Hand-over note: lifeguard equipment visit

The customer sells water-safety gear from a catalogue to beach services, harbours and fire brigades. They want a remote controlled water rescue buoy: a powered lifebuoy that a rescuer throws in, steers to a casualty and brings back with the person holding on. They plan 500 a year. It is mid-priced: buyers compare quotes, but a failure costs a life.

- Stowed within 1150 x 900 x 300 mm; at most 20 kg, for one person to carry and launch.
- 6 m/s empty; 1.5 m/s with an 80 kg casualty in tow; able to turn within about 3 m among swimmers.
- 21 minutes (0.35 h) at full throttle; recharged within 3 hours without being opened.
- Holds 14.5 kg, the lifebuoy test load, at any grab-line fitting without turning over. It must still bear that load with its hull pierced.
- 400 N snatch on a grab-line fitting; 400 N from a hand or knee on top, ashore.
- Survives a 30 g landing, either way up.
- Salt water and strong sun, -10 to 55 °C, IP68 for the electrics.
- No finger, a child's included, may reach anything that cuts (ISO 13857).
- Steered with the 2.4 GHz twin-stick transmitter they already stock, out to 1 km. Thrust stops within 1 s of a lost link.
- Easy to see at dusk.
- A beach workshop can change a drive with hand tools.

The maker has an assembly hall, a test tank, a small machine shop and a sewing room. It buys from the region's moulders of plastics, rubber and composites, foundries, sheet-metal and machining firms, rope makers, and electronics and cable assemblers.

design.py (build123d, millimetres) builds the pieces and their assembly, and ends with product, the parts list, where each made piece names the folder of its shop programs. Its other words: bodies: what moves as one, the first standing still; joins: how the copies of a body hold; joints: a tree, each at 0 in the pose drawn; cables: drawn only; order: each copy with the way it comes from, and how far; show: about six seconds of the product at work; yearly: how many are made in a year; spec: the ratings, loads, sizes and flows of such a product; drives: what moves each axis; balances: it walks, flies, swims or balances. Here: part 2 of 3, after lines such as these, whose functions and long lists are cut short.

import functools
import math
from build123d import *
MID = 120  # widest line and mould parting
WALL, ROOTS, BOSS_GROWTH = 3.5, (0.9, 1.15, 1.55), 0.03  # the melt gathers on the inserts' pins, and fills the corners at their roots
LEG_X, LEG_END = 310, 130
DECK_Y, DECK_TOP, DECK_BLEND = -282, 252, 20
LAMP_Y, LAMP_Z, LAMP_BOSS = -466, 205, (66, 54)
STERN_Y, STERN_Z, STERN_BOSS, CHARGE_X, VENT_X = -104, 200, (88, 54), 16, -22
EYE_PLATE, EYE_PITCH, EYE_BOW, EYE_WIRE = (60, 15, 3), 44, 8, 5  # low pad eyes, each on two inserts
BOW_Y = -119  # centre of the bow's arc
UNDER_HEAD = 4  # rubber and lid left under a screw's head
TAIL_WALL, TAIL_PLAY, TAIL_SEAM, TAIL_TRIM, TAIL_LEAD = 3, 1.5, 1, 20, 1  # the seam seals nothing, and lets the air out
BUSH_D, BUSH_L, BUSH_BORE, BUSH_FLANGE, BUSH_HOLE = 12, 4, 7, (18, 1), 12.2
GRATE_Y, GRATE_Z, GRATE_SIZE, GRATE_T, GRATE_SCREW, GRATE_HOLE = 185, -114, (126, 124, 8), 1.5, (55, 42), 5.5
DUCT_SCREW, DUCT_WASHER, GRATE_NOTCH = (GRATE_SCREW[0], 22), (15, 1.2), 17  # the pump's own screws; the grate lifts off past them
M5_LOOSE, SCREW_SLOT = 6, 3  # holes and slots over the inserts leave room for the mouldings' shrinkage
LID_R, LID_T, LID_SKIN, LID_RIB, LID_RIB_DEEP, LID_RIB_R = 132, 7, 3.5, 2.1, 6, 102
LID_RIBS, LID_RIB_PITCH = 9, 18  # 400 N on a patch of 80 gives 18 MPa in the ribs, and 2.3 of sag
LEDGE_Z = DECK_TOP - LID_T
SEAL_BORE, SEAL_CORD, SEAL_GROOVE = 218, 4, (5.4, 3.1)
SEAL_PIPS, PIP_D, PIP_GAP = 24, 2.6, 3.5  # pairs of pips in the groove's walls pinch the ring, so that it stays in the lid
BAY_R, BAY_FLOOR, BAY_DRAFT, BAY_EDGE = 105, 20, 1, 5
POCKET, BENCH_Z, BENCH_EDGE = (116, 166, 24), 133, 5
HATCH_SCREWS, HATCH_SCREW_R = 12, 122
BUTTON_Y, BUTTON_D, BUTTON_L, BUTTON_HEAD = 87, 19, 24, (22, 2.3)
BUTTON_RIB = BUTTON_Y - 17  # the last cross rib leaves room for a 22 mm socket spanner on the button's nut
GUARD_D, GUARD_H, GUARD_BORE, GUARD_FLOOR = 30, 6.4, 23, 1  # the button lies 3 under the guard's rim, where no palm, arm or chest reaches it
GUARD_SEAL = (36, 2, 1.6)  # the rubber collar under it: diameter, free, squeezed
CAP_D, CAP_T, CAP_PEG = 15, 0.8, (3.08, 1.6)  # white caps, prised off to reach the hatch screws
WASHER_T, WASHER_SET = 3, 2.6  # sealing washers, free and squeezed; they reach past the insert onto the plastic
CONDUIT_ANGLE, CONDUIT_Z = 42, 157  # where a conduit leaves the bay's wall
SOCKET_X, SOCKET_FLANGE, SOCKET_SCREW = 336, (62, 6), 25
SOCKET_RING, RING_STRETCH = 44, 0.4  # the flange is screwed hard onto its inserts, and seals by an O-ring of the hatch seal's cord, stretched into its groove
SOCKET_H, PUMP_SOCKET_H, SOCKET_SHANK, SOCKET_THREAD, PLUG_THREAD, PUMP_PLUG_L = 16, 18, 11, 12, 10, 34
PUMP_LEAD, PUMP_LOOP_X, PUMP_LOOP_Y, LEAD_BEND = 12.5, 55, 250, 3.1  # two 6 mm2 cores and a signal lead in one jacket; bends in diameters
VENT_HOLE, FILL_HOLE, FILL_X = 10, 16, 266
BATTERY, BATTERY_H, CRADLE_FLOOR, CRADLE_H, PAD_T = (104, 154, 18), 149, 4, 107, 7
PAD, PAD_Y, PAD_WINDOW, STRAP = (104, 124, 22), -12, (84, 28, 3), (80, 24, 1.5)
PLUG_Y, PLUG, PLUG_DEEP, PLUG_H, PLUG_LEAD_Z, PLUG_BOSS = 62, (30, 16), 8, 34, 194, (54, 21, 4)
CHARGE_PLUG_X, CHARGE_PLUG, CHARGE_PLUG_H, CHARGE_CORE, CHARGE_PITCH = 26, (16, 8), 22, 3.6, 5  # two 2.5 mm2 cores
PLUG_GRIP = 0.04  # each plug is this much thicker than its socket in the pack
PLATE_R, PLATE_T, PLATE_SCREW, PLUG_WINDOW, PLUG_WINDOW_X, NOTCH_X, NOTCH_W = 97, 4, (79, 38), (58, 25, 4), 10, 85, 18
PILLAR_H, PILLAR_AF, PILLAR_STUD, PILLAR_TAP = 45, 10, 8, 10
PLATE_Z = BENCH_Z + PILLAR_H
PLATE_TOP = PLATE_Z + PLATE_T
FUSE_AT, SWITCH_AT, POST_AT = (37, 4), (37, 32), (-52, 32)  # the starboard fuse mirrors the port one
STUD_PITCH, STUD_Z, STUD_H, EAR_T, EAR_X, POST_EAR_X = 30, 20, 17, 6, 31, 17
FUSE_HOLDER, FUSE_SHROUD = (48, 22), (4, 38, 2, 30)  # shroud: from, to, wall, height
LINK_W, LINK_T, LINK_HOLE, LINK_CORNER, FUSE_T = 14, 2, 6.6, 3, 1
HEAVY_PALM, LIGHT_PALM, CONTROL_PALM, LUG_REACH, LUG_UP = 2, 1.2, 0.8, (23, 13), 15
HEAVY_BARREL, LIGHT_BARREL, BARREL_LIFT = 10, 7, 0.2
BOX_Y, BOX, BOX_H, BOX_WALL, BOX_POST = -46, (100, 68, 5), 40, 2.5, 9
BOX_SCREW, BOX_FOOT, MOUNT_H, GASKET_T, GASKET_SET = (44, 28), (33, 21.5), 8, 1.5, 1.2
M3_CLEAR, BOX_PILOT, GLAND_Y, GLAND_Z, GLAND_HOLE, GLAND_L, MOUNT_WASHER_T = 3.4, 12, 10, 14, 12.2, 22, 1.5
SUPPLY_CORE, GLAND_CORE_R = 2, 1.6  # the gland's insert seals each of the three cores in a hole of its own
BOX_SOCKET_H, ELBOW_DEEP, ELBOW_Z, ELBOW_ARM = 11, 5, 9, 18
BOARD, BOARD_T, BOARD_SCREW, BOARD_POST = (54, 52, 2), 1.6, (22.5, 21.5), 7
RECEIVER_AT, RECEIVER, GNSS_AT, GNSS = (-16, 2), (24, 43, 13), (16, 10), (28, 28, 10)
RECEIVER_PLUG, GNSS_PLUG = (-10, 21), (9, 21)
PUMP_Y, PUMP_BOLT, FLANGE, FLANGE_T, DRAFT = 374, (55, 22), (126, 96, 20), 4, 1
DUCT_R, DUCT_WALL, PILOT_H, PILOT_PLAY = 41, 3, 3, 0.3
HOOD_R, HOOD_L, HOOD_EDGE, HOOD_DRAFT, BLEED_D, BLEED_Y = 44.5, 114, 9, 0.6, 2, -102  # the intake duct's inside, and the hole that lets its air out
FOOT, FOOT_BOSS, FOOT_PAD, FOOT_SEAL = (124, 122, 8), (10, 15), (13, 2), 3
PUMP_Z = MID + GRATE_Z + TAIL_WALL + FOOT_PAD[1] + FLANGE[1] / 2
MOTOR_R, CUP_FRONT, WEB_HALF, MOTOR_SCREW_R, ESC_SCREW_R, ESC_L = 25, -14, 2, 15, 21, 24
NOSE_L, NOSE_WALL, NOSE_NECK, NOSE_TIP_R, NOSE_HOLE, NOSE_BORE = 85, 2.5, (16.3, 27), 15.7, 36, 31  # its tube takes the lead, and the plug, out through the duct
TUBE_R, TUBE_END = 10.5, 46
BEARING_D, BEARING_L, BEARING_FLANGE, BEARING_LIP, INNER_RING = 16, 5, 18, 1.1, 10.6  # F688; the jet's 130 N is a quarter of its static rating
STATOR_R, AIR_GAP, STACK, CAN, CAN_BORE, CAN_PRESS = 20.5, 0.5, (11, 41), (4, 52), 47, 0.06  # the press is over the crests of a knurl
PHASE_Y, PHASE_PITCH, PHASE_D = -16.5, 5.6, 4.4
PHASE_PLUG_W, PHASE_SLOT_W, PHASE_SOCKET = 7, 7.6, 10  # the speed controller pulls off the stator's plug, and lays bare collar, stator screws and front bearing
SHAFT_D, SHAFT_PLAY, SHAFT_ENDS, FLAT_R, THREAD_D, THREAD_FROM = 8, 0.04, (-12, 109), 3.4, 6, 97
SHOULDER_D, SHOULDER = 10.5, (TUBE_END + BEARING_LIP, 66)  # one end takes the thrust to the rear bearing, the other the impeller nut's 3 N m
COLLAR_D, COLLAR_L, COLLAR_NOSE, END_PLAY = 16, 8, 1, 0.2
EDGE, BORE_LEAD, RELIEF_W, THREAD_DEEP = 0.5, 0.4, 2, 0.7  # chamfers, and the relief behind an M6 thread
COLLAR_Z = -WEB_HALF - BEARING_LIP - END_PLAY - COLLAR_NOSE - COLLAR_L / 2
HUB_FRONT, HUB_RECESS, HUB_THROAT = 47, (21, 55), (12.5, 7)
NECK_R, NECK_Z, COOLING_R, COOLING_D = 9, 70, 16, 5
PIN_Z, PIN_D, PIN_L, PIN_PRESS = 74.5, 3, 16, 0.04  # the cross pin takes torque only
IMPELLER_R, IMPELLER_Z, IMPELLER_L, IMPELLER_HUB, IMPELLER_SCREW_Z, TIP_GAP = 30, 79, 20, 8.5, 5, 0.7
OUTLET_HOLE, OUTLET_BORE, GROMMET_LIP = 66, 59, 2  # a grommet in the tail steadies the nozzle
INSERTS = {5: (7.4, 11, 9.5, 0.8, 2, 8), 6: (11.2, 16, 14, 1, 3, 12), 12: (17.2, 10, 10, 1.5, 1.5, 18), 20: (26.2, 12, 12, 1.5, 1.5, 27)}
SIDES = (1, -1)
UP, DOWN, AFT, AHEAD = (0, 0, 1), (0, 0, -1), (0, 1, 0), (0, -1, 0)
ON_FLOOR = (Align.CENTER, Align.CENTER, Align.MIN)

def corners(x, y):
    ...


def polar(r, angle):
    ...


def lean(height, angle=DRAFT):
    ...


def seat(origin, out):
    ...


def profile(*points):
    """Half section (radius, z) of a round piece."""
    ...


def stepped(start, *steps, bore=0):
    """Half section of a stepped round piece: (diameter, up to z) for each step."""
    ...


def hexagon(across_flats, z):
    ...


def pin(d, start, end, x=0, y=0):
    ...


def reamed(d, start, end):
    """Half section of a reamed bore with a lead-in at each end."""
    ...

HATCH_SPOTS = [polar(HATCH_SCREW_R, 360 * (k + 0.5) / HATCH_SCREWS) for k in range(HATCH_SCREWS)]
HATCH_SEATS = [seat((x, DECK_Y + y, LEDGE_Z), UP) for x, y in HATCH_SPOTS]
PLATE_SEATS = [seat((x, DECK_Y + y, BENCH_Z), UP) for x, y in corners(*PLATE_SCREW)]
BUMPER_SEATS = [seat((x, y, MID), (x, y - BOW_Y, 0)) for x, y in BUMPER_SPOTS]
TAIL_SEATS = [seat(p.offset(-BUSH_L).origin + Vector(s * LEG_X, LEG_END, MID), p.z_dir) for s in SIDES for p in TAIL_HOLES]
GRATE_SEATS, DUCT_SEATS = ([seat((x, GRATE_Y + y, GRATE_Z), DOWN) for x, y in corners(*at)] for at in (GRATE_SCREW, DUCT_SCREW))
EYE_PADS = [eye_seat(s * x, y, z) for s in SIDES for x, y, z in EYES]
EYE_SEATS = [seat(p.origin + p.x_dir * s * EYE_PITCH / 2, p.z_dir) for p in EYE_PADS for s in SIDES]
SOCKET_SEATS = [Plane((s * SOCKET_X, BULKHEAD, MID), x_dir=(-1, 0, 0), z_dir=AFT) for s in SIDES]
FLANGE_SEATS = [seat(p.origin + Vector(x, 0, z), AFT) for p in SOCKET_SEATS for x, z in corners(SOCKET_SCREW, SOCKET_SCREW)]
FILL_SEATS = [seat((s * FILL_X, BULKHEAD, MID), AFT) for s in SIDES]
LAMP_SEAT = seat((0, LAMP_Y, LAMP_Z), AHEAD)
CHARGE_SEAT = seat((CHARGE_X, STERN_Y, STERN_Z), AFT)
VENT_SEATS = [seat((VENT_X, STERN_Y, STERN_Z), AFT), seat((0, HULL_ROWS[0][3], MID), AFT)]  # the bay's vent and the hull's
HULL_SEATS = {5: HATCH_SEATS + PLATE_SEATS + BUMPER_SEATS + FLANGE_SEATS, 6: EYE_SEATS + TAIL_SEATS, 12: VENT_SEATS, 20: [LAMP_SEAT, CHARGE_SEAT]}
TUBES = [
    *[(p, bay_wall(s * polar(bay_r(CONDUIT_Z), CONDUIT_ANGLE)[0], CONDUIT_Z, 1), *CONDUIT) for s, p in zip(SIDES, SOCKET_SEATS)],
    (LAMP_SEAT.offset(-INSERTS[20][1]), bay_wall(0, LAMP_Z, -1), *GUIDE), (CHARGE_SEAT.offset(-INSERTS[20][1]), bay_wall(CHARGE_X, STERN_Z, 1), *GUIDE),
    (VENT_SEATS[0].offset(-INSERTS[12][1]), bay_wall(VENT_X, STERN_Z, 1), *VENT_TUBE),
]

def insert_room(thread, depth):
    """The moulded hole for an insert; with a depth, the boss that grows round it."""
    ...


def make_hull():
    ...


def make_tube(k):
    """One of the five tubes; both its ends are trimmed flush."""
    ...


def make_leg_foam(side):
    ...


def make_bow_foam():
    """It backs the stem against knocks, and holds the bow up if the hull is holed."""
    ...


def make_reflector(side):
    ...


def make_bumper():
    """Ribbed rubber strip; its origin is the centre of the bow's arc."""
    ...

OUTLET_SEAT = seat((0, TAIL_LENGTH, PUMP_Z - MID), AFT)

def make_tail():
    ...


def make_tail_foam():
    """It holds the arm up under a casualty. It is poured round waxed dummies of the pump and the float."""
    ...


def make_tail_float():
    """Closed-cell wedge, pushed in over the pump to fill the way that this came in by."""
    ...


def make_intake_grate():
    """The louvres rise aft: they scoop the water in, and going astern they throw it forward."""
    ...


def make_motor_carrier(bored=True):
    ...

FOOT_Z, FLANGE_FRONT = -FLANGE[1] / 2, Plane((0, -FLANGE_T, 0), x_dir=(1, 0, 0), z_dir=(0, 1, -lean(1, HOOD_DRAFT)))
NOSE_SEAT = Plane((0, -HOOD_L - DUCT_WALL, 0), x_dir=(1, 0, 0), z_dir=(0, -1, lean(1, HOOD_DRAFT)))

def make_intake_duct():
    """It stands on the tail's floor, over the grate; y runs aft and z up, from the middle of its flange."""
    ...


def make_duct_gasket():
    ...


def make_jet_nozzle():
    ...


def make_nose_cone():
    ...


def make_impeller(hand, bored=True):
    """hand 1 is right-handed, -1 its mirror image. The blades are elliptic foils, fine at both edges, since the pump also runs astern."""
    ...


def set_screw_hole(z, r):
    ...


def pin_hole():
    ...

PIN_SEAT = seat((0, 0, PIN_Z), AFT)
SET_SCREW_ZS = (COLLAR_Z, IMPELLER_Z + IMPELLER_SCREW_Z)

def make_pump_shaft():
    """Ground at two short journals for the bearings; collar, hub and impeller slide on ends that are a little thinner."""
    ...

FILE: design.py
def make_shaft_collar():
    """Its nose takes the thrust astern to the front bearing's inner ring."""
    with BuildPart() as collar:
        Cylinder(COLLAR_D / 2, COLLAR_L)
        chamfer(collar.edges().filter_by(GeomType.CIRCLE), EDGE)
        add(pin(SHOULDER_D, 0, COLLAR_L / 2 + COLLAR_NOSE))
        revolve(reamed(SHAFT_D, -COLLAR_L / 2, COLLAR_L / 2 + COLLAR_NOSE), Axis.Z, mode=Mode.SUBTRACT)
        add(set_screw_hole(0, COLLAR_D / 2), mode=Mode.SUBTRACT)
    return collar.part


# The rotor hub's outside (radius, z), from the spigot for the rotor's can; and its hollow, down to the seat of the shaft's shoulder
HUB_LINE = [
    ((CAN_BORE + CAN_PRESS) / 2 - 0.4, HUB_FRONT), ((CAN_BORE + CAN_PRESS) / 2, HUB_FRONT + 1), ((CAN_BORE + CAN_PRESS) / 2, CAN[1]),
    (MOTOR_R, CAN[1]), (MOTOR_R, CAN[1] + 3), (NECK_R, NECK_Z), (NECK_R, IMPELLER_Z - EDGE), (NECK_R - EDGE, IMPELLER_Z),
]
HUB_HOLLOW = [(HUB_RECESS[0], HUB_FRONT), HUB_RECESS, (HUB_THROAT[0], HUB_RECESS[1]), (HUB_THROAT[1], SHOULDER[1])]
COOLING_SPOTS = [polar(COOLING_R, 45 + 90 * k) for k in range(4)]


def make_rotor_hub():
    with BuildPart() as hub:
        revolve(profile((0, HUB_FRONT), *HUB_LINE, (0, IMPELLER_Z)), Axis.Z)
        revolve(profile((0, HUB_FRONT), *HUB_HOLLOW, (0, SHOULDER[1])), Axis.Z, mode=Mode.SUBTRACT)
        revolve(reamed(SHAFT_D, SHOULDER[1], IMPELLER_Z), Axis.Z, mode=Mode.SUBTRACT)
        add([pin(COOLING_D, HUB_FRONT, NECK_Z, x, y) for x, y in COOLING_SPOTS], mode=Mode.SUBTRACT)
        add(pin_hole(), mode=Mode.SUBTRACT)
    return hub.part


def make_motor_stator():
    foot = WEB_HALF + 6
    with BuildPart() as stator:
        revolve(stepped(WEB_HALF, (40, foot), (36, STACK[0]), (2 * STATOR_R, STACK[1]), (36, STACK[1] + 4), bore=2 * TUBE_R + 0.1), Axis.Z)
        with BuildSketch(Plane.XY.offset(STACK[0])):
            with PolarLocations(STATOR_R, 12):
                Rectangle(4, 2)
        extrude(amount=STACK[1] - STACK[0], mode=Mode.SUBTRACT)
        add([pin(4, WEB_HALF, foot + 1, *polar(MOTOR_SCREW_R, 45 + 90 * k)) for k in range(4)], mode=Mode.SUBTRACT)
    return stator.part


def make_motor_rotor():
    with BuildPart() as rotor:
        revolve(stepped(CAN[0], (2 * MOTOR_R, CAN[1]), bore=CAN_BORE), Axis.Z)
        revolve(stepped(STACK[0], (CAN_BORE, STACK[1]), bore=2 * (STATOR_R + AIR_GAP)), Axis.Z)
    return rotor.part


def make_bearing_outer():
    """Outer ring, with the balls and seals; its flange stands on z = 0."""
    with BuildPart() as ring:
        revolve(stepped(BEARING_LIP - BEARING_L, (BEARING_D, 0), (BEARING_FLANGE, BEARING_LIP), bore=INNER_RING + 0.4), Axis.Z)
        chamfer(ring.edges().filter_by(GeomType.CIRCLE).group_by(Axis.Z)[0].sort_by(SortBy.RADIUS)[-1], 0.3)
    return ring.part


def make_phase_plug():
    """Potted onto the stator's foot, over its three leads; it passes the carrier's web."""
    with BuildPart() as plug:
        with BuildSketch(Plane.XY.offset(WEB_HALF)):
            with Locations((0, PHASE_Y)):
                SlotCenterToCenter(2 * PHASE_PITCH, PHASE_PLUG_W + PLUG_GRIP)
        extrude(amount=CUP_FRONT - PHASE_SOCKET - WEB_HALF)
        chamfer(plug.faces().sort_by(Axis.Z)[0].edges(), 1)
        add([pin(PHASE_D, CUP_FRONT, WEB_HALF, k * PHASE_PITCH, PHASE_Y) for k in (-1, 0, 1)], mode=Mode.SUBTRACT)
    return plug.part


def make_speed_controller():
    """The socket for the stator's plug lies in its rear face."""
    with BuildPart() as cup:
        Cylinder(MOTOR_R, ESC_L, align=ON_FLOOR)
        chamfer(cup.edges().filter_by(GeomType.CIRCLE), 0.5)
        add([pin(3.8, 0, ESC_L, s * ESC_SCREW_R) for s in SIDES], mode=Mode.SUBTRACT)
        with BuildSketch(Plane.XY.offset(ESC_L)):
            with Locations((0, PHASE_Y)):
                SlotCenterToCenter(2 * PHASE_PITCH, PHASE_PLUG_W)
        extrude(amount=-PHASE_SOCKET - 1, mode=Mode.SUBTRACT)
    return cup.part


# ======== Hatch, battery and control box

def make_hatch_lid():
    under, seal_r, (groove_w, groove_deep) = LID_T - LID_SKIN, (SEAL_BORE + SEAL_CORD) / 2, SEAL_GROOVE
    with BuildPart() as lid:
        revolve(profile((0, under), (LID_R - 2.9, under), (LID_R - 2.7, 0), (LID_R, 0), (LID_R - 0.2, LID_T - 1), (LID_R - 1.2, LID_T), (0, LID_T)), Axis.Z)
        for r in (seal_r - groove_w / 2 - 2.2, seal_r + groove_w / 2):
            revolve(profile((r, 0), (r + 2.2, 0), (r + 2.3, under), (r - 0.1, under)), Axis.Z)
        revolve(stepped(groove_deep, (2 * seal_r + groove_w + 1, under), bore=2 * seal_r - groove_w - 1), Axis.Z)
        with BuildSketch(Plane.XY.offset(under)):
            with Locations(*HATCH_SPOTS):
                Circle(8.2)
        extrude(amount=-under, taper=2 * DRAFT)
        with BuildSketch(Plane.XY.offset(under)):
            for s in SIDES:
                with PolarLocations(seal_r + s * (PIP_GAP + PIP_D) / 2, SEAL_PIPS, 180 / SEAL_PIPS):
                    Circle(PIP_D / 2)
        extrude(amount=EDGE - under, taper=DRAFT)
        # A ring, and a grid of ribs that run right across it; the ring and the middle rib stop short of the button
        tip = LID_RIB / 2 - lean(under + LID_RIB_DEEP)
        rib = [(-tip, -LID_RIB_DEEP), (tip, -LID_RIB_DEEP), (LID_RIB / 2, under), (-LID_RIB / 2, under)]
        revolve(profile(*[(LID_RIB_R + x, z) for x, z in rib]), Axis.Z)
        with BuildSketch(Plane.XY.offset(-LID_RIB_DEEP)):
            Rectangle(2 * (LID_RIB_PITCH - tip), LID_RIB_R + LID_RIB, align=(Align.CENTER, Align.MIN))
        extrude(amount=under + LID_RIB_DEEP, taper=DRAFT, mode=Mode.SUBTRACT)
        places = [LID_RIB_PITCH * (k - (LID_RIBS - 1) / 2) for k in range(LID_RIBS)]
        with BuildPart(mode=Mode.PRIVATE) as grid:
            for place in places:
                for plane, at, reach in ((Plane.YZ, min(place, BUTTON_RIB), LID_RIB_R), (Plane.XZ, place, LID_RIB_R if place else BUTTON_RIB)):
                    half = math.sqrt(LID_RIB_R**2 - at**2)
                    start = min(half, reach)
                    with BuildSketch(plane.offset(-start)):
                        Polygon(*[(at + x, z) for x, z in rib], align=None)
                    extrude(amount=start + half)
        add(grid.part)
        add(pin(BUTTON_D + 0.2, 0, LID_T, 0, BUTTON_Y), mode=Mode.SUBTRACT)
        for width, floor in ((M5_LOOSE, 0), (10.6, UNDER_HEAD)):
            with BuildSketch(Plane.XY.offset(LID_T)):
                with PolarLocations(HATCH_SCREW_R, HATCH_SCREWS, 180 / HATCH_SCREWS):
                    SlotCenterToCenter(SCREW_SLOT, width)
            extrude(amount=floor - LID_T, taper=DRAFT, mode=Mode.SUBTRACT)
    return lid.part


def make_battery_cradle():
    """Foam liner of the pocket; the pack squeezes its walls."""
    less = 2 * lean(BENCH_Z - BAY_FLOOR - CRADLE_H, BAY_DRAFT)
    with BuildPart() as cradle:
        with BuildSketch(Plane.XY.offset(CRADLE_H)):
            RectangleRounded(POCKET[0] - less, POCKET[1] - less, POCKET[2] - less / 2)
        extrude(amount=-CRADLE_H, taper=BAY_DRAFT)
        fillet(cradle.faces().sort_by(Axis.Z)[0].edges(), BAY_EDGE)
        with BuildSketch(Plane.XY.offset(CRADLE_H)):
            RectangleRounded(BATTERY[0] + 0.6, BATTERY[1] + 0.6, BATTERY[2])
        extrude(amount=CRADLE_FLOOR - CRADLE_H, taper=0.6, mode=Mode.SUBTRACT)
    return cradle.part


def make_battery_pack():
    with BuildPart() as pack:
        with BuildSketch():
            RectangleRounded(*BATTERY)
        extrude(amount=BATTERY_H)
        fillet(pack.edges().filter_by(Plane.XY), 2)
        with BuildSketch(Plane.XY.offset(BATTERY_H)):
            with Locations((PLUG_WINDOW_X, PLUG_Y)):
                RectangleRounded(*PLUG_BOSS)
            with Locations((0, PLUG_Y)):
                RectangleRounded(*PLUG, 3, mode=Mode.SUBTRACT)
            with Locations((CHARGE_PLUG_X, PLUG_Y)):
                RectangleRounded(*CHARGE_PLUG, 3, mode=Mode.SUBTRACT)
        extrude(amount=PLUG_DEEP)
        # The strap that it is lifted by, lying flat
        with Locations((0, 0, BATTERY_H)):
            Box(*STRAP, align=ON_FLOOR)
    return pack.part


def make_pack_plug(size, height):
    with BuildPart() as plug:
        with BuildSketch():
            RectangleRounded(size[0], size[1] + PLUG_GRIP, 3)
        extrude(amount=height)
        chamfer(plug.edges().filter_by(Plane.XY), 1)
    return plug.part


def make_battery_pad():
    with BuildPart() as pad:
        with BuildSketch():
            with Locations((0, PAD_Y)):
                RectangleRounded(*PAD)
            RectangleRounded(*PAD_WINDOW, mode=Mode.SUBTRACT)
        extrude(amount=PAD_T)
    return pad.part


FUSE_SPOTS = [(s * FUSE_AT[0], FUSE_AT[1]) for s in SIDES]
FUSE_INS, FUSE_OUTS = ([(s * (FUSE_AT[0] + end * STUD_PITCH / 2), FUSE_AT[1]) for s in SIDES] for end in (-1, 1))
SWITCH_IN, SWITCH_OUT = ((SWITCH_AT[0] + s * STUD_PITCH / 2, SWITCH_AT[1]) for s in SIDES)
LINK_SPOTS = [SWITCH_OUT, *FUSE_INS]
EAR_SPOTS = [(at[0] + s * x, at[1]) for at, x in zip((*FUSE_SPOTS, SWITCH_AT, POST_AT), (EAR_X, EAR_X, EAR_X, POST_EAR_X)) for s in SIDES]
MOUNT_SPOTS = [(x, BOX_Y + y) for x, y in corners(*BOX_FOOT)]


def make_battery_plate():
    with BuildPart() as plate:
        with BuildSketch():
            Circle(PLATE_R)
            with Locations(*[(s * (NOTCH_X + 10), 0) for s in SIDES]):
                SlotCenterToCenter(20, NOTCH_W, mode=Mode.SUBTRACT)
            with Locations((PLUG_WINDOW_X, PLUG_Y)):
                RectangleRounded(*PLUG_WINDOW, mode=Mode.SUBTRACT)
            with Locations(*corners(*PLATE_SCREW)):
                SlotCenterToCenter(SCREW_SLOT, M5_LOOSE, mode=Mode.SUBTRACT)
            with Locations(*EAR_SPOTS, *MOUNT_SPOTS):
                Circle(2, mode=Mode.SUBTRACT)
        extrude(amount=PLATE_T)
    return plate.part


def make_bus_link():
    """From the main switch to both pump fuses; x and y as on the plate."""
    with BuildPart() as link:
        with BuildSketch() as outline:
            for a, b in zip(LINK_SPOTS, LINK_SPOTS[1:]):
                SlotCenterPoint((Vector(a) + Vector(b)) / 2, b, LINK_W)
            fillet(outline.vertices().sort_by_distance(Vector(FUSE_INS[0]) + Vector(-LINK_W / 2, LINK_W / 2))[0], LINK_CORNER)
            with Locations(*LINK_SPOTS):
                Circle(LINK_HOLE / 2, mode=Mode.SUBTRACT)
        extrude(amount=LINK_T)
    return link.part


GLAND_SEATS = [Plane((s * BOX[0] / 2, y, GLAND_Z), x_dir=AFT, z_dir=(s, 0, 0)) for s in SIDES for y in (GLAND_Y, -GLAND_Y)]


def box_room(z, less=0):
    """The enclosure's inside, between its corner posts."""
    with BuildSketch(Plane.XY.offset(z)) as room:
        Rectangle(BOX[0] - 2 * (BOX_WALL + less), BOX[1] - 2 * (BOX_WALL + less))
        with Locations(*corners(BOX_SCREW[0] + BOX_POST / 2, BOX_SCREW[1] + BOX_POST / 2)):
            RectangleRounded(2 * (BOX_POST + less), 2 * (BOX_POST + less), BOX_POST / 2 + less, mode=Mode.SUBTRACT)
    return room.sketch


def make_control_box():
    with BuildPart() as box:
        with BuildSketch():
            RectangleRounded(*BOX)
        extrude(amount=BOX_H)
        extrude(box_room(BOX_WALL), BOX_H, mode=Mode.SUBTRACT)
        add([pin(6.4, BOX_WALL, BOX_WALL + BOARD_POST, x, y) for x, y in corners(*BOARD_SCREW)])
        add([pin(2.4, BOX_WALL, BOX_WALL + BOARD_POST, x, y) for x, y in corners(*BOARD_SCREW)], mode=Mode.SUBTRACT)
        add([pin(2.4, BOX_H - BOX_PILOT, BOX_H, x, y) for x, y in corners(*BOX_SCREW)], mode=Mode.SUBTRACT)
        add([pin(4.5, 0, BOX_WALL, x, y) for x, y in corners(*BOX_FOOT)], mode=Mode.SUBTRACT)
        add([p * pin(GLAND_HOLE, -BOX_WALL - 1, 1) for p in GLAND_SEATS], mode=Mode.SUBTRACT)
    return box.part


def make_box_gasket():
    with BuildPart() as gasket:
        with BuildSketch():
            RectangleRounded(*BOX)
            add(box_room(0), mode=Mode.SUBTRACT)
            with Locations(*corners(*BOX_SCREW)):
                Circle(M3_CLEAR / 2, mode=Mode.SUBTRACT)
        extrude(amount=GASKET_T)
    return gasket.part


def make_box_lid():
    with BuildPart() as lid:
        with BuildSketch():
            RectangleRounded(*BOX)
        extrude(amount=BOX_WALL)
        extrude(box_room(0, 0.3), -3)
        extrude(box_room(0, 1.8), -3, mode=Mode.SUBTRACT)
        add([pin(M3_CLEAR, 0, BOX_WALL, x, y) for x, y in corners(*BOX_SCREW)], mode=Mode.SUBTRACT)
    return lid.part


def make_main_board():
    with BuildPart() as board:
        with BuildSketch():
            RectangleRounded(*BOARD)
            with Locations(*corners(*BOARD_SCREW)):
                Circle(1.6, mode=Mode.SUBTRACT)
        extrude(amount=BOARD_T)
    return board.part


# ======== Bought units, to their catalogue sizes

def make_round(start, *steps, bore=0, edge=0):
    """A stepped round part; edge breaks the rim of its last step."""
    with BuildPart() as part:
        revolve(stepped(start, *steps, bore=bore), Axis.Z)
        if edge:
            chamfer(part.faces().sort_by(Axis.Z)[-1].outer_wire().edges(), edge)
    return part.part


def make_module(size):
    with BuildPart() as module:
        Box(*size, align=(Align.CENTER, Align.CENTER, Align.MAX))
        fillet(module.edges().filter_by(Axis.Z), 3)
    return module.part


def make_terminal_unit(size, ear_x, studs, height=STUD_Z):
    """Fuse holder, main switch or minus post: a potted body with two ears and M6 studs."""
    with BuildPart() as unit:
        with BuildSketch():
            SlotCenterToCenter(2 * ear_x, 10)
            with GridLocations(2 * ear_x, 0, 2, 1):
                Circle(2.25, mode=Mode.SUBTRACT)
        extrude(amount=EAR_T)
        with BuildSketch():
            RectangleRounded(*size, 4)
        extrude(amount=height)
        with Locations(*[(x, 0, height) for x in studs]):
            Cylinder(3, STUD_Z + STUD_H - height, align=ON_FLOOR)
    return unit.part


def make_fuse_holder():
    """Two walls shroud its outlet, toward +x: they keep the lug from turning, and every minus lug away from it."""
    start, end, wall, high = FUSE_SHROUD
    with BuildPart() as holder:
        add(make_terminal_unit(FUSE_HOLDER, EAR_X, [s * STUD_PITCH / 2 for s in SIDES], STUD_Z - FUSE_T))
        with Locations(*[((start + end) / 2, s * (FUSE_HOLDER[1] - wall) / 2) for s in SIDES]):
            Box(end - start, wall, high, align=ON_FLOOR)
    return holder.part


def make_pump_fuse():
    with BuildPart() as fuse:
        with BuildSketch():
            SlotCenterToCenter(STUD_PITCH, 12)
            with GridLocations(STUD_PITCH, 0, 2, 1):
                Circle(3.2, mode=Mode.SUBTRACT)
        extrude(amount=FUSE_T)
        Box(12, 10, 6, align=ON_FLOOR)
    return fuse.part


def make_lug(palm, barrel, upright=True):
    """Crimp lug for an M6 stud, its barrel toward +x, lying or upright."""
    with BuildPart() as lug:
        with BuildSketch():
            Circle(6)
            Rectangle(LUG_REACH[1], min(barrel - 0.4, 7), align=(Align.MIN, Align.CENTER))
            Circle(3.2, mode=Mode.SUBTRACT)
        extrude(amount=palm)
        add(pin(barrel, 0, LUG_UP, LUG_REACH[1]) if upright else seat((0, 0, barrel / 2 + BARREL_LIFT), (1, 0, 0)) * pin(barrel, 10, LUG_REACH[0]))
    return lug.part


def make_insert(thread):
    with BuildPart() as insert:
        add(insert_room(thread, 0))
        split(bisect_by=Plane.XY, keep=Keep.BOTTOM)
        add(pin(thread, -INSERTS[thread][2], 0), mode=Mode.SUBTRACT)
    return insert.part


def make_line_eye():
    with BuildPart() as eye:
        with Locations((0, 0, EYE_PLATE[2])):
            Torus(EYE_BOW, EYE_WIRE / 2, rotation=(90, 0, 0))
        split(bisect_by=Plane.XY.offset(1))
        with BuildSketch():
            SlotOverall(*EYE_PLATE[:2])
            with GridLocations(EYE_PITCH, 0, 2, 1):
                Circle(3.5, mode=Mode.SUBTRACT)
        extrude(amount=EYE_PLATE[2])
    return eye.part


def make_plate_pillar():
    with BuildPart() as pillar:
        extrude(hexagon(PILLAR_AF, 0), PILLAR_H)
        add(pin(5, -PILLAR_STUD, 0))
        add(pin(5, PILLAR_H - PILLAR_TAP, PILLAR_H), mode=Mode.SUBTRACT)
    return pillar.part


def make_pump_socket():
    (groove_w, groove_deep), groove_bore = SEAL_GROOVE, SOCKET_RING + RING_STRETCH
    with BuildPart() as socket:
        with BuildSketch():
            RectangleRounded(SOCKET_FLANGE[0], SOCKET_FLANGE[0], 6)
            with Locations(*corners(SOCKET_SCREW, SOCKET_SCREW)):
                Circle(M5_LOOSE / 2, mode=Mode.SUBTRACT)
        extrude(amount=SOCKET_FLANGE[1])
        add(pin(18, 0, PUMP_SOCKET_H))
        revolve(stepped(0, (groove_bore + 2 * groove_w, groove_deep), bore=groove_bore), Axis.Z, mode=Mode.SUBTRACT)
    return socket.part


def make_grommet(hole, bore, wall):
    return make_round(-wall - GROMMET_LIP, (hole + 4, -wall), (hole, 0), (hole + 6, GROMMET_LIP), bore=bore, edge=1)


def make_button_guard():
    with BuildPart() as guard:
        revolve(stepped(0, (GUARD_D, GUARD_H), bore=BUTTON_D + 0.2), Axis.Z)
        fillet(guard.faces().sort_by(Axis.Z)[-1].outer_wire().edges(), 2)
        add(pin(GUARD_BORE, GUARD_FLOOR, GUARD_H), mode=Mode.SUBTRACT)
    return guard.part


def make_bow_lamp():
    with BuildPart() as lamp:
        revolve(profile((0, -11), (10, -11), (10, 0), (24, 0), (24, 6), (21, 11), (16, 11), (16, 7), (0, 7)), Axis.Z)
    return lamp.part


def make_lamp_lens():
    with BuildPart() as lens:
        with BuildSketch(Plane.XZ):
            with BuildLine():
                Polyline((0, 14), (0, 7), (16, 7), (16, 10.5))
                TangentArc((0, 14), (16, 10.5), tangent=(1, 0))
            make_face()
        revolve(axis=Axis.Z)
    return lens.part


def make_panel_fitting(thread, shank, across_flats, *steps, bore=0):
    """A threaded shank, a hexagon, and a round body above it."""
    with BuildPart() as fitting:
        revolve(stepped(-shank, (thread, 0), *steps), Axis.Z)
        extrude(hexagon(across_flats, 0), 3.5)
        if bore:
            add(pin(bore, -shank, steps[-1][1]), mode=Mode.SUBTRACT)
    return fitting.part


GLAND_CORES = [polar(GLAND_CORE_R, 150 - 120 * k) for k in range(3)]  # plus, minus, thermistor


def make_cable_gland():
    with BuildPart() as gland:
        add(make_panel_fitting(12, 8, 15, (12, 5.5), (16.7, 17), (14, GLAND_L)))
        with BuildSketch():
            with Locations(*GLAND_CORES):
                Circle(SUPPLY_CORE / 2)
        extrude(amount=GLAND_L, both=True, mode=Mode.SUBTRACT)
    return gland.part


def make_cap(d, length, thread, deep, *steps):
    """A screwed cap or plug, its mouth at z = 0."""
    with BuildPart() as cap:
        revolve(stepped(0, (d, length), *steps), Axis.Z)
        add(pin(thread, 0, deep), mode=Mode.SUBTRACT)
        with PolarLocations(d / 2 + 0.5, 12):
            Cylinder(1.2, length, align=ON_FLOOR, mode=Mode.SUBTRACT)
    return cap.part


def make_elbow_plug():
    """Angled M8 plug, its mouth at z = 0; the lead leaves toward +y."""
    with BuildPart() as plug:
        revolve(stepped(0, (10, 7), (9, ELBOW_Z + 4.5)), Axis.Z)
        add(seat((0, 0, ELBOW_Z), AFT) * pin(6.5, 0, ELBOW_ARM))
        add(pin(8, 0, ELBOW_DEEP), mode=Mode.SUBTRACT)
    return plug.part


def make_rubber_mount():
    with BuildPart() as mount:
        revolve(stepped(-PLATE_T, (4, 0), (10, MOUNT_H)), Axis.Z)
        add(pin(4, MOUNT_H - 4.5, MOUNT_H), mode=Mode.SUBTRACT)
    return mount.part


def make_o_ring(bore):
    with BuildPart() as ring:
        Torus((bore + SEAL_CORD) / 2, SEAL_CORD / 2)
    return ring.part


def make_screw(d, length, head, high, key, domed=False):
    with BuildPart() as screw:
        with BuildSketch(Plane.XZ):
            with BuildLine():
                rim = Polyline((0, high), (0, -length), (0.38 * d, -length), (d / 2, 0.12 * d - length), (d / 2, 0), (head / 2, 0), (head / 2, high * (0.15 if domed else 0.9)))
                top = (0.3 * head if domed else 0.45 * head, high)
                RadiusArc(rim @ 1, top, -0.6 * head)
                Line(top, (0, high))
            make_face()
        revolve(axis=Axis.Z)
        extrude(hexagon(key, high), -0.55 * high, mode=Mode.SUBTRACT)
    return screw.part


def make_tapping_screw(d, length):
    head, high = 1.9 * d, 0.83 * d
    with BuildPart() as screw:
        revolve(profile((0, -length), (0.1 * d, -length), (d / 2, 0.8 * d - length), (d / 2, 0), (head / 2, 0), (head / 2, 0.55 * high), (0.33 * head, high), (0, high)), Axis.Z)
        with BuildSketch(Plane.XY.offset(high)):
            with PolarLocations(0, 2, angular_range=180):
                Rectangle(d, 0.22 * d)
        extrude(amount=-0.6 * high, mode=Mode.SUBTRACT)
    return screw.part


def make_set_screw(length):
    with BuildPart() as screw:
        revolve(profile((0, -length), (1.5, -length), (2, 0.5 - length), (2, 0), (0, 0)), Axis.Z)
        extrude(hexagon(2, 0), -1.5, mode=Mode.SUBTRACT)
    return screw.part


def make_nut(d, across_flats, high, collar=0):
    with BuildPart() as nut:
        extrude(hexagon(across_flats, 0), high)
        if collar:
            add(pin(across_flats - 0.6, high, high + collar))
        add(pin(d, 0, high + collar), mode=Mode.SUBTRACT)
    return nut.part


# ======== Where the groups stand

DECK = Pos(0, DECK_Y)
PLATE = DECK * Pos(0, 0, PLATE_TOP)
CONTROL = PLATE * Pos(0, BOX_Y, MOUNT_H)
LID = DECK * Pos(0, 0, LEDGE_Z)
GUARD = LID * Pos(0, BUTTON_Y, LID_T + GUARD_SEAL[2])
BUTTON = GUARD * Pos(0, 0, GUARD_FLOOR)
TAILS = [Pos(s * LEG_X, LEG_END, MID) for s in SIDES]
DUCTS = [Pos(s * LEG_X, PUMP_Y, PUMP_Z) for s in SIDES]
PUMPS = [at * Rot(-90, 0, 0) for at in DUCTS]
OVER = Rot(180, 0, 0)
BEARINGS = [at * end for at in PUMPS for end in (Pos(0, 0, -WEB_HALF) * OVER, Pos(0, 0, TUBE_END))]
BATTERY_Z = BAY_FLOOR + CRADLE_FLOOR
PLUGS_Z = BATTERY_Z + BATTERY_H
BOARD_Z = BOX_WALL + BOARD_POST
BOX_LID_Z = BOX_H + GASKET_SET
ESC_FRONT = CUP_FRONT - ESC_L
NUT_Z = IMPELLER_Z + IMPELLER_L
CHARGE = CHARGE_SEAT.offset(WASHER_SET)
# The box's four ways in: port pump, lamp, starboard pump, supply
WAYS_IN = [CONTROL * p.location for p in GLAND_SEATS]
ELBOWS = [at * Pos(0, 0, BOX_SOCKET_H - ELBOW_DEEP) * Rot(0, 0, turn) for at, turn in zip(WAYS_IN, (0, 0, 180))]
HEAVY_LUGS = [PLATE * Pos(*at, STUD_Z) * Rot(0, 0, turn) for at, turn in ((SWITCH_IN, 87), (POST_AT, 93))]
OUTBOARD = [Rot(0, 0, turn) for turn in (0, 180)]
FUSE_LUGS = [PLATE * Pos(*at, STUD_Z) * turn for at, turn in zip(FUSE_OUTS, OUTBOARD)]
# Port minus, starboard minus; and the minus of board and main switch, which lies between two other minus lugs
*LIGHT_LUGS, CONTROL_LUG = [PLATE * Pos(*POST_AT, STUD_Z + HEAVY_PALM + k * LIGHT_PALM) * Rot(0, 0, turn) for k, turn in enumerate((0, 180, 42))]
STUD_NUTS = [PLATE * Pos(*at, STUD_Z + z) for at, z in (
    (SWITCH_IN, HEAVY_PALM), *[(at, LINK_T) for at in LINK_SPOTS], *[(at, LIGHT_PALM) for at in FUSE_OUTS], (POST_AT, HEAVY_PALM + 2 * LIGHT_PALM + CONTROL_PALM))]


def on_flat(z, length):
    """A set screw whose tip stands on the shaft's flat."""
    return seat((0, FLAT_R + length, z), AFT).location


if __name__ == "__main__":
    m5_insert, m6_insert, m12_insert, m20_insert = (make_insert(thread) for thread in INSERTS)
    m5_screw, socket_screw, m6_screw = make_screw(5, 10, 9.5, 2.75, 3, True), make_screw(5, 12, 9.5, 2.75, 3, True), make_screw(6, 16, 10.5, 3.3, 4, True)
    pump_screw, motor_screw = make_screw(5, 25, 8.5, 5, 4), make_screw(4, 10, 7, 4, 3)
    ear_screw, mount_screw = make_screw(4, 10, 7.6, 2.2, 2.5, True), make_screw(4, 8, 7.6, 2.2, 2.5, True)
    grate_screw, nose_screw, lid_screw, board_screw = (make_tapping_screw(*size) for size in ((4.8, 19), (3.5, 38), (2.9, 13), (2.9, 8)))
    set_screw, pump_nut, lock_nut, gland_nut = make_set_screw(5), make_nut(5, 8, 4.7, 1.5), make_nut(6, 10, 5.2, 1.8), make_nut(12, 15, 4.5)
    m5_washer, m6_washer = make_round(0, (10, 1), bore=5.3), make_round(0, (12, 1.6), bore=6.4)
    tail, tail_foam, tail_float, grate, eye = make_tail(), make_tail_foam(), make_tail_float(), make_intake_grate(), make_line_eye()
    tail_bush, duct_washer = make_round(-BUSH_L, (BUSH_D, 0), BUSH_FLANGE, bore=BUSH_BORE, edge=EDGE), make_round(0, DUCT_WASHER, bore=5.3)
    vent, phase_plug = make_panel_fitting(12, 10, 17, (16, 8), bore=3), make_phase_plug()
    carrier, duct, duct_gasket, nozzle, nose = make_motor_carrier(), make_intake_duct(), make_duct_gasket(), make_jet_nozzle(), make_nose_cone()
    shaft, collar, hub = make_pump_shaft(), make_shaft_collar(), make_rotor_hub()
    outer_ring, inner_ring = make_bearing_outer(), make_round(BEARING_LIP - BEARING_L, (INNER_RING, BEARING_LIP), bore=SHAFT_D)
    cross_pin = make_round(-PIN_L / 2, (PIN_D + PIN_PRESS, PIN_L / 2), bore=1.8, edge=0.3)
    outlet_grommet, nose_grommet = make_grommet(OUTLET_HOLE, OUTLET_BORE, TAIL_WALL), make_grommet(NOSE_HOLE, NOSE_BORE, DUCT_WALL)
    socket_washer, vent_washer = (make_round(WASHER_SET - WASHER_T, (d, WASHER_SET), bore=bore) for d, bore in ((34, 20.5), (24, 12.5)))
    mount_washer, screw_cap = make_round(0, (9, MOUNT_WASHER_T), bore=4.3), make_round(-CAP_PEG[1], (CAP_PEG[0], 0), (CAP_D, CAP_T), edge=0.6)
    box_socket, elbow = make_panel_fitting(12, 8, 15, (8, BOX_SOCKET_H)), make_elbow_plug()
    stator, rotor, controller = make_motor_stator(), make_motor_rotor(), make_speed_controller()
    socket, socket_gasket, pump_plug = make_pump_socket(), make_o_ring(SOCKET_RING), make_cap(25, 16, 18, PLUG_THREAD, (21, 26), (17, PUMP_PLUG_L))
    foam_plug, pillar = make_round(-WALL + 0.5, (FILL_HOLE, 0), (22, 2.5), edge=1), make_plate_pillar()
    gland, mount = make_cable_gland(), make_rubber_mount()
    heavy_lug, fuse_lug, light_lug = make_lug(HEAVY_PALM, HEAVY_BARREL, False), make_lug(LIGHT_PALM, LIGHT_BARREL, False), make_lug(LIGHT_PALM, LIGHT_BARREL)
    studs = [s * STUD_PITCH / 2 for s in SIDES]
    fuse_holder, fuse = make_fuse_holder(), make_pump_fuse()

    assembly = Compound(children=[
        Location() * make_hull(),  # Hull-1
        *[p * m5_insert for p in HULL_SEATS[5]],  # M5 insert
        *[p * m6_insert for p in HULL_SEATS[6]],  # M6 insert
        *[p * m12_insert for p in HULL_SEATS[12]],  # M12 insert
        *[p * m20_insert for p in HULL_SEATS[20]],  # M20 insert
        Location() * make_tube(0),  # Port conduit-1
        Location() * make_tube(1),  # Starboard conduit-1
        Location() * make_tube(2),  # Lamp tube-1
        Location() * make_tube(3),  # Charge tube-1
        Location() * make_tube(4),  # Vent tube-1
        Location() * make_bow_foam(),  # Bow foam-1
        Location() * make_leg_foam(1),  # Port leg foam-1
        Location() * make_leg_foam(-1),  # Starboard leg foam-1
        *[p * foam_plug for p in FILL_SEATS],  # Foam plug
        Location() * make_reflector(1),  # Port reflector-1
        Location() * make_reflector(-1),  # Starboard reflector-1
        Pos(0, BOW_Y, MID) * make_bumper(),  # Bumper-1
        *[p.offset(UNDER_HEAD) * m5_screw for p in BUMPER_SEATS],  # Bumper screw
        *[p * eye for p in EYE_PADS],  # Line eye
        *[p.offset(EYE_PLATE[2]) * m6_screw for p in EYE_SEATS],  # Eye screw
        LAMP_SEAT * make_bow_lamp(),  # Bow lamp-1
        LAMP_SEAT * make_lamp_lens(),  # Lamp lens-1
        CHARGE_SEAT * socket_washer,  # Socket washer-1
        CHARGE * make_panel_fitting(20, SOCKET_SHANK, 24, (18, SOCKET_H)),  # Charge socket-1
        CHARGE.offset(SOCKET_H - PLUG_THREAD) * make_cap(25, 13, 18, PLUG_THREAD),  # Charge cap-1
        *[p * vent_washer for p in VENT_SEATS],  # Vent washer
        *[p.offset(WASHER_SET) * vent for p in VENT_SEATS],  # Vent
        # Pumps, port first
        *[p.offset(SEAL_GROOVE[1] / 2) * socket_gasket for p in SOCKET_SEATS],  # Socket gasket
        *[p * socket for p in SOCKET_SEATS],  # Pump socket
        *[p.offset(SOCKET_FLANGE[1]) * socket_screw for p in FLANGE_SEATS],  # Socket screw
        *[p.offset(PUMP_SOCKET_H - PLUG_THREAD) * pump_plug for p in SOCKET_SEATS],  # Pump plug
        *[at * duct for at in DUCTS],  # Intake duct
        *[at * Pos(0, 0, FOOT_Z - FOOT_SEAL) * duct_gasket for at in DUCTS],  # Duct gasket
        *[at * NOSE_SEAT.location * nose_grommet for at in DUCTS],  # Nose grommet
        *[at * carrier for at in PUMPS],  # Motor carrier
        *[at * nozzle for at in PUMPS],  # Jet nozzle
        *[at * Pos(x, y, 2 * FLANGE_T) * m5_washer for at in PUMPS for x, y in corners(*PUMP_BOLT)],  # Pump washer
        *[at * Pos(x, y, 2 * FLANGE_T + 1) * pump_screw for at in PUMPS for x, y in corners(*PUMP_BOLT)],  # Pump screw
        *[at * Pos(x, y, -FLANGE_T - lean(y + 2, HOOD_DRAFT)) * OVER * pump_nut for at in PUMPS for x, y in corners(*PUMP_BOLT)],  # Pump nut
        *[at * outer_ring for at in BEARINGS],  # Bearing outer ring
        *[at * inner_ring for at in BEARINGS],  # Bearing inner ring
        *[at * stator for at in PUMPS],  # Motor stator
        *[at * phase_plug for at in PUMPS],  # Phase plug
        *[at * Pos(*polar(MOTOR_SCREW_R, 45 + 90 * k), -WEB_HALF) * OVER * motor_screw for at in PUMPS for k in range(4)],  # Motor screw
        *[at * rotor for at in PUMPS],  # Motor rotor
        *[at * hub for at in PUMPS],  # Rotor hub
        *[at * shaft for at in PUMPS],  # Pump shaft
        *[at * PIN_SEAT.location * cross_pin for at in PUMPS],  # Cross pin
        *[at * Pos(0, 0, COLLAR_Z) * collar for at in PUMPS],  # Shaft collar
        PUMPS[0] * Pos(0, 0, IMPELLER_Z) * make_impeller(1),  # Port impeller-1
        PUMPS[1] * Pos(0, 0, IMPELLER_Z) * make_impeller(-1),  # Starboard impeller-1
        *[at * on_flat(z, 5) * set_screw for at in PUMPS for z in SET_SCREW_ZS],  # Set screw
        *[at * Pos(0, 0, NUT_Z) * m6_washer for at in PUMPS],  # Impeller washer
        *[at * Pos(0, 0, NUT_Z + 1.6) * lock_nut for at in PUMPS],  # Impeller nut
        *[at * Pos(0, 0, ESC_FRONT) * controller for at in PUMPS],  # Speed controller
        *[at * Pos(0, 0, ESC_FRONT) * OVER * nose for at in PUMPS],  # Nose cone
        *[at * Pos(s * ESC_SCREW_R, 0, ESC_FRONT - UNDER_HEAD) * OVER * nose_screw for at in PUMPS for s in SIDES],  # Nose screw
        *[at * tail for at in TAILS],  # Tail
        *[at * tail_foam for at in TAILS],  # Tail foam
        *[at * tail_float for at in TAILS],  # Tail float
        *[at * OUTLET_SEAT.location * outlet_grommet for at in TAILS],  # Nozzle grommet
        *[p.offset(BUSH_L) * tail_bush for p in TAIL_SEATS],  # Tail bush
        *[p.offset(BUSH_L + BUSH_FLANGE[1]) * m6_screw for p in TAIL_SEATS],  # Tail screw
        *[at * p.location * duct_washer for at in TAILS for p in DUCT_SEATS],  # Duct washer
        *[at * p.offset(DUCT_WASHER[1]).location * grate_screw for at in TAILS for p in DUCT_SEATS],  # Duct screw
        *[at * Pos(0, GRATE_Y, GRATE_Z - GRATE_T) * grate for at in TAILS],  # Intake grate
        *[at * p.offset(GRATE_T).location * grate_screw for at in TAILS for p in GRATE_SEATS],  # Grate screw
        # Battery and power
        DECK * Pos(0, 0, BAY_FLOOR) * make_battery_cradle(),  # Battery cradle-1
        DECK * Pos(0, 0, BATTERY_Z) * make_battery_pack(),  # Battery pack-1
        DECK * Pos(0, 0, PLATE_Z - PAD_T) * make_battery_pad(),  # Battery pad-1
        *[p * pillar for p in PLATE_SEATS],  # Plate pillar
        DECK * Pos(0, 0, PLATE_Z) * make_battery_plate(),  # Battery plate-1
        *[p.offset(PILLAR_H + PLATE_T) * m5_screw for p in PLATE_SEATS],  # Plate screw
        DECK * Pos(0, PLUG_Y, PLUGS_Z) * make_pack_plug(PLUG, PLUG_H),  # Battery plug-1
        DECK * Pos(CHARGE_PLUG_X, PLUG_Y, PLUGS_Z) * make_pack_plug(CHARGE_PLUG, CHARGE_PLUG_H),  # Charge plug-1
        *[PLATE * Pos(*at) * turn * fuse_holder for at, turn in zip(FUSE_SPOTS, OUTBOARD)],  # Fuse holder
        *[PLATE * Pos(*at, STUD_Z - FUSE_T) * fuse for at in FUSE_SPOTS],  # Pump fuse
        PLATE * Pos(*SWITCH_AT) * make_terminal_unit((50, 26), EAR_X, studs),  # Main switch-1
        PLATE * Pos(*POST_AT) * make_terminal_unit((22, 22), POST_EAR_X, [0]),  # Minus post-1
        *[PLATE * Pos(x, y, EAR_T) * ear_screw for x, y in EAR_SPOTS],  # Ear screw
        PLATE * Pos(0, 0, STUD_Z) * make_bus_link(),  # Bus link-1
        *[at * heavy_lug for at in HEAVY_LUGS],  # Battery lug
        *[at * fuse_lug for at in FUSE_LUGS],  # Fuse lug
        *[at * light_lug for at in LIGHT_LUGS],  # Pump lug
        CONTROL_LUG * make_lug(CONTROL_PALM, 5.5),  # Control lug-1
        *[at * m6_washer for at in STUD_NUTS],  # Stud washer
        *[at * Pos(0, 0, 1.6) * lock_nut for at in STUD_NUTS],  # Stud nut
        # Control box
        *[PLATE * Pos(x, y) * mount for x, y in MOUNT_SPOTS],  # Rubber mount
        CONTROL * make_control_box(),  # Control box-1
        *[CONTROL * Pos(x, y, BOX_WALL) * mount_washer for x, y in corners(*BOX_FOOT)],  # Mount washer
        *[CONTROL * Pos(x, y, BOX_WALL + MOUNT_WASHER_T) * mount_screw for x, y in corners(*BOX_FOOT)],  # Mount screw
        *[at * box_socket for at in WAYS_IN[::2]],  # Signal socket
        *[at * elbow for at in ELBOWS[::2]],  # Signal plug
        WAYS_IN[1] * box_socket,  # Lamp socket-1
        ELBOWS[1] * elbow,  # Lamp plug-1
        WAYS_IN[3] * gland,  # Cable gland-1
        *[CONTROL * p.offset(-BOX_WALL - 4.5).location * gland_nut for p in GLAND_SEATS],  # Gland nut
        CONTROL * Pos(0, 0, BOARD_Z) * make_main_board(),  # Main board-1
        *[CONTROL * Pos(x, y, BOARD_Z + BOARD_T) * board_screw for x, y in corners(*BOARD_SCREW)],  # Board screw
        CONTROL * Pos(0, 0, BOX_LID_Z - GASKET_T) * make_box_gasket(),  # Box gasket-1
        CONTROL * Pos(0, 0, BOX_LID_Z) * make_box_lid(),  # Box lid-1
        CONTROL * Pos(*RECEIVER_AT, BOX_LID_Z) * make_module(RECEIVER),  # Radio receiver-1
        CONTROL * Pos(*GNSS_AT, BOX_LID_Z) * make_module(GNSS),  # Satellite module-1
        *[CONTROL * Pos(x, y, BOX_LID_Z + BOX_WALL) * lid_screw for x, y in corners(*BOX_SCREW)],  # Box screw
        # Hatch
        LID * Pos(0, 0, SEAL_GROOVE[1] / 2) * make_o_ring(SEAL_BORE),  # Hatch seal-1
        LID * make_hatch_lid(),  # Hatch lid-1
        *[p.offset(UNDER_HEAD) * m5_screw for p in HATCH_SEATS],  # Hatch screw
        *[p.offset(LID_T) * screw_cap for p in HATCH_SEATS],  # Screw cap
        LID * Pos(0, BUTTON_Y, LID_T) * make_round(0, GUARD_SEAL[:2], bore=BUTTON_D + 0.2),  # Button collar-1
        GUARD * make_button_guard(),  # Button guard-1
        BUTTON * make_round(-BUTTON_L, (15, -BUTTON_L / 2), (BUTTON_D, 0), BUTTON_HEAD, edge=0.8),  # Power button-1
        LID * Pos(0, BUTTON_Y, LID_T - LID_SKIN - 3) * make_nut(BUTTON_D, 22, 3),  # Button nut-1
    ])


# ======== Leads

def point(place, x=0, y=0, z=0):
    return (place * Pos(x, y, z)).position


def heading(place, x=0, y=0, z=0):
    return point(place, x, y, z) - place.position


def bay(x, y, z):
    return point(DECK, x, y, z)


def cable(d, colour, *through):
    """through: (point, direction), all on the hull."""
    return {"d": d, "finish": colour, "through": [["hull", [round(v, 2) for v in Vector(p)], [round(v, 3) for v in Vector(way).normalized()]] for p, way in through]}


def laid(d, colour, *spots):
    """A lead in straight runs from spot to spot, with a bend of a little over three diameters at each corner."""
    ways = [(b - a).normalized() for a, b in zip(spots, spots[1:])]
    through = [(spots[0], ways[0])]
    for p, before, after in zip(spots[1:], ways, ways[1:]):
        reach = lean(LEAD_BEND * d, before.get_angle(after) / 2)
        through += [(p - before * reach, before), (p + after * reach, after)]
    through.append((spots[-1], ways[-1]))
    return cable(d, colour, through[0], *[a for a, b in zip(through[1:], through[2:]) if min((a[0] - p[0]).length for p in (b, through[0])) > 0.5], through[-1])


def down_into(end, d):
    """The last corner of a lead that comes down into end."""
    return end + Vector(UP) * (LEAD_BEND * d), end


def lug_mouth(lug, barrel):
    return point(lug, LUG_REACH[0], 0, barrel / 2 + BARREL_LIFT)


def pump_core(k, d, colour, inboard, above, notch, *top):
    """From a pump's socket along the conduit, between pack and pillar, up through the plate's notch and on along top."""
    s, (face, mouth, *_) = SIDES[k], TUBES[k]
    aside, x, low = Vector(-s * inboard, inboard / 2, above), PLATE_SCREW[0] - 16 - inboard, CONDUIT_Z + 2 + above
    ahead = (mouth - face.origin).normalized()
    start, turn = (face.origin + aside + ahead * by for by in (-aside.Y / ahead.Y, (s * x - face.origin.X - aside.X) / ahead.X))
    return laid(d, colour, start, turn, bay(s * x, 27 - inboard / 2, low), bay(s * notch[0], notch[1], low), bay(s * notch[0], notch[1], top[0].Z), *top)


def pump_lead(k):
    """It lies in a loop, so that its plug is coupled while the tail is still a hand's breadth off the leg."""
    s, plug = SIDES[k], point(SOCKET_SEATS[k].location, z=PUMP_SOCKET_H - PLUG_THREAD + PUMP_PLUG_L)
    nose, aside = Vector(s * LEG_X, PUMP_LOOP_Y, PUMP_Z), Vector(-s * PUMP_LOOP_X, 0, PUMP_LOOP_X)
    spots, through = (nose, nose + aside, Vector(s * SOCKET_X, PUMP_LOOP_Y, MID)), []
    for a, b, way in zip(spots, spots[1:], map(Vector, (AHEAD, AFT))):
        through += [(a, way), ((a + b + way * (b - a).length) / 2, b - a)]
    return cable(PUMP_LEAD, "black rubber", (point(PUMPS[k], z=ESC_FRONT), AHEAD), *through, (spots[-1], AHEAD), (plug, AHEAD))


def to_board(k):
    """From one of the box's sockets to the plug at the board's edge."""
    side, y = math.copysign(1, GLAND_SEATS[k].origin.X), GLAND_SEATS[k].origin.Y
    return point(WAYS_IN[k], z=-8), point(CONTROL, side * (BOARD[0] / 2 - 1), y, GLAND_Z - 0.4)


def supply_core(colour, out, below, x, *end):
    """From the board's J1 through the gland, round the box, and along its back as far as x."""
    y, z, round_x = BOX_Y - GLAND_Y - out, PLATE_TOP + MOUNT_H + GLAND_Z - below, -BOX[0] / 2 - GLAND_L - 8 - out
    back = BOX_Y + BOX[1] / 2 + 4 + out
    return laid(SUPPLY_CORE, colour, bay(1 - BOARD[0] / 2, y, z), bay(round_x, y, z), bay(round_x, back, z + 11), bay(x, back, z + 11), *end)


def charge_core(side, colour):
    """From the charge socket along its tube, and down into the pack's charge plug."""
    spots = (point(CHARGE.location, z=-SOCKET_SHANK), bay(CHARGE_X, 150, STERN_Z), bay(CHARGE_X, 106, STERN_Z + 7),
             bay(CHARGE_PLUG_X, PLUG_Y, STERN_Z + 13), bay(CHARGE_PLUG_X, PLUG_Y, PLUGS_Z + CHARGE_PLUG_H))
    return laid(CHARGE_CORE, colour, *[p + Vector(side * CHARGE_PITCH / 2, 0, 0) for p in spots])


def module_lead(side, header, at, size):
    """A service loop: with the lid standing beside the box, the plug reaches its header."""
    rise, z = BOARD_Z + BOARD_T + 12, BOX_LID_Z - size[2] / 2
    return laid(2.5, "grey rubber", *[point(CONTROL, *p) for p in (
        (*header, BOARD_Z + BOARD_T + 1), (*header, rise), (side * 36, header[1], rise + 1), (side * 36, -28, z - 3), (at[0], -28, z), (at[0], at[1] - size[1] / 2, z))])


def grab_line(side):
    leg, bend = (p.location for p in (EYE_PADS[:2] if side > 0 else EYE_PADS[2:]))
    crown = EYE_PLATE[2] + EYE_BOW + EYE_WIRE / 2
    afloat = [((side * 188, 122, 193), (-side * 0.8, 0.4, 0.35)), ((side * 137, 108, 200), (-side * 0.85, -0.5, 0)), ((side * 76, 48, 194), (-side * 0.45, -0.85, -0.2))]
    return cable(5, "black rubber", (point(leg, z=crown), (-side * 0.2, 0.75, 0.6)), *afloat, (point(bend, z=crown), heading(bend, z=-1)))


# Rails, and what hangs on them:
#   29.6 V, 81 A, 160 A peak: pack with its 200 A protection and 175 A fuse - 200 A battery plug - 16 mm2 - 200 A main switch - bus link; minus to the minus post
#   each motor, 41 A, 80 A for 10 s: bus link - its own 60 A fuse, and minus post - 6 mm2 pair - conduit - pump socket and plug - 80 A speed controller - phase plug - three phase leads - stator
#   29.6 V, 2 A: the main switch's fused outlet - main board J1.1; J1.2 and the main switch each have a lead to the minus post; the board switches the 3 W bow lamp on J4
#   5 V, 0.5 A: the board's step-down converter - radio receiver on J5, satellite module and compass on J6
#   3.3 V, 0.1 A: the board's regulator - controller, gyro and accelerometer; throttle pulses and telemetry on J2 (starboard) and J3 (port); the pack's thermistor on J1.3
#   a press on the power button turns the main switch on; held for 3 s, it cuts both drives. The charge socket, 33.6 V and 15 A, goes by a 2.5 mm2 pair and its own plug to the pack's charge port
# At full throttle 48 cells of 8 milliohm make 70 W, and warm the pack by 22 K in its 21 minutes: from 55 C to 77 C, short of the cut-off at 80 C
# From 70 C the board warns by telemetry and eases the throttle. The compass is read only while the drives stand still
LOOP_R, LOOP_Y, LUG_Z = 24, PLUG_Y + PLUG[1] / 2, PLATE_TOP + STUD_Z + HEAVY_BARREL / 2 + BARREL_LIFT
LUG_TOPS = [point(lug, LUG_REACH[1], 0, LUG_UP) for lug in LIGHT_LUGS]
MINUS_TOPS = [point(CONTROL_LUG, LUG_REACH[1], 0, LUG_UP) + Vector(s * 1.05, 0, 0) for s in SIDES]
ELBOW_TOPS = [point(at, 0, ELBOW_ARM, ELBOW_Z) for at in ELBOWS]
SWITCH_OUTLET, SWITCH_MINUS, SWITCH_BUTTON = (bay(SWITCH_AT[0], SWITCH_AT[1] + y, PLATE_TOP + STUD_Z) for y in (-8, 0, 8))
CABLES = [
    *[grab_line(s) for s in SIDES],
    # The pack's leads lie in a loop, so that its plug can be pulled
    *[cable(8, colour, (bay(s * 5, LOOP_Y, PLUG_LEAD_Z), AFT), (bay(s * (5 + LOOP_R), LOOP_Y + LOOP_R, PLUG_LEAD_Z + 5), (s, 0, 0.2)),
            (bay(s * (5 + 2 * LOOP_R), LOOP_Y, LUG_Z - 1), (0, -1, 0.13)), (lug_mouth(lug, HEAVY_BARREL), heading(lug, -1)))
      for s, colour, lug in zip(SIDES, ("red rubber", "black rubber"), HEAVY_LUGS)],
    *[pump_core(k, 5, "red rubber", -2.8, -1.6, (92, FUSE_AT[1]), lug_mouth(FUSE_LUGS[k], LIGHT_BARREL)) for k in range(2)],
    *[pump_core(k, 5, "black rubber", 2.8, -1.6, (87, -1.5), *down_into(LUG_TOPS[k], 5)) for k in range(2)],
    *[pump_core(k, 3, "grey rubber", 0, 3.6, (80, -3), *down_into(ELBOW_TOPS[2 * k], 3)) for k in range(2)],
    *[pump_lead(k) for k in range(2)],
    # The stator's own leads are cut short, and end on the pins of its plug
    *[cable(PHASE_D, colour, (point(at, k * PHASE_PITCH, PHASE_Y, CUP_FRONT), AFT), (point(at, k * PHASE_PITCH, PHASE_Y, WEB_HALF), AFT))
      for at in PUMPS for k, colour in zip((-1, 0, 1), ("blue rubber", "yellow rubber", "green rubber"))],
    laid(3, "black rubber", point(LAMP_SEAT.location, z=-11), bay(0, -92, LAMP_Z), bay(40, -88, 214), bay(62, -77, 231), *down_into(ELBOW_TOPS[1], 3)),
    *[laid(3, "grey rubber", *to_board(k)) for k in range(3)],
    # The board's plus, its minus and the pack's thermistor; the main switch's minus
    supply_core("red rubber", *GLAND_CORES[0], SWITCH_AT[0], SWITCH_OUTLET + Vector(0, 0, 10), SWITCH_OUTLET),
    supply_core("black rubber", *GLAND_CORES[1], -44, bay(-44, 8, 227), *down_into(MINUS_TOPS[1], 2)),
    supply_core("white rubber", *GLAND_CORES[2], 0, bay(0, 20, 211), bay(0, 40, 202), bay(0, PLUG_Y - PLUG[1] / 2, 202)),
    laid(2, "black rubber", *down_into(MINUS_TOPS[0], 2)[::-1], SWITCH_MINUS + Vector(0, 0, 26), SWITCH_MINUS),
    *[charge_core(s, colour) for s, colour in zip(SIDES, ("red rubber", "black rubber"))],
    # The button's lead lies in a loop, so that the lid lifts far enough to unplug it
    laid(3, "grey rubber", point(BUTTON, z=-BUTTON_L), bay(0, BUTTON_Y, 220), bay(-36, 82, 220), bay(-36, 58, 220), SWITCH_BUTTON + Vector(0, 0, 18), SWITCH_BUTTON),
    module_lead(-1, RECEIVER_PLUG, RECEIVER_AT, RECEIVER), module_lead(1, GNSS_PLUG, GNSS_AT, GNSS),
]


# ======== Order of assembly

def names(piece, count=1, first=1):
    return [f"{piece}-{first + k}" for k in range(count)]


def put(copies, way, travel):
    return {"put": copies, "from": [round(v, 4) for v in Vector(way)], "travel": travel}
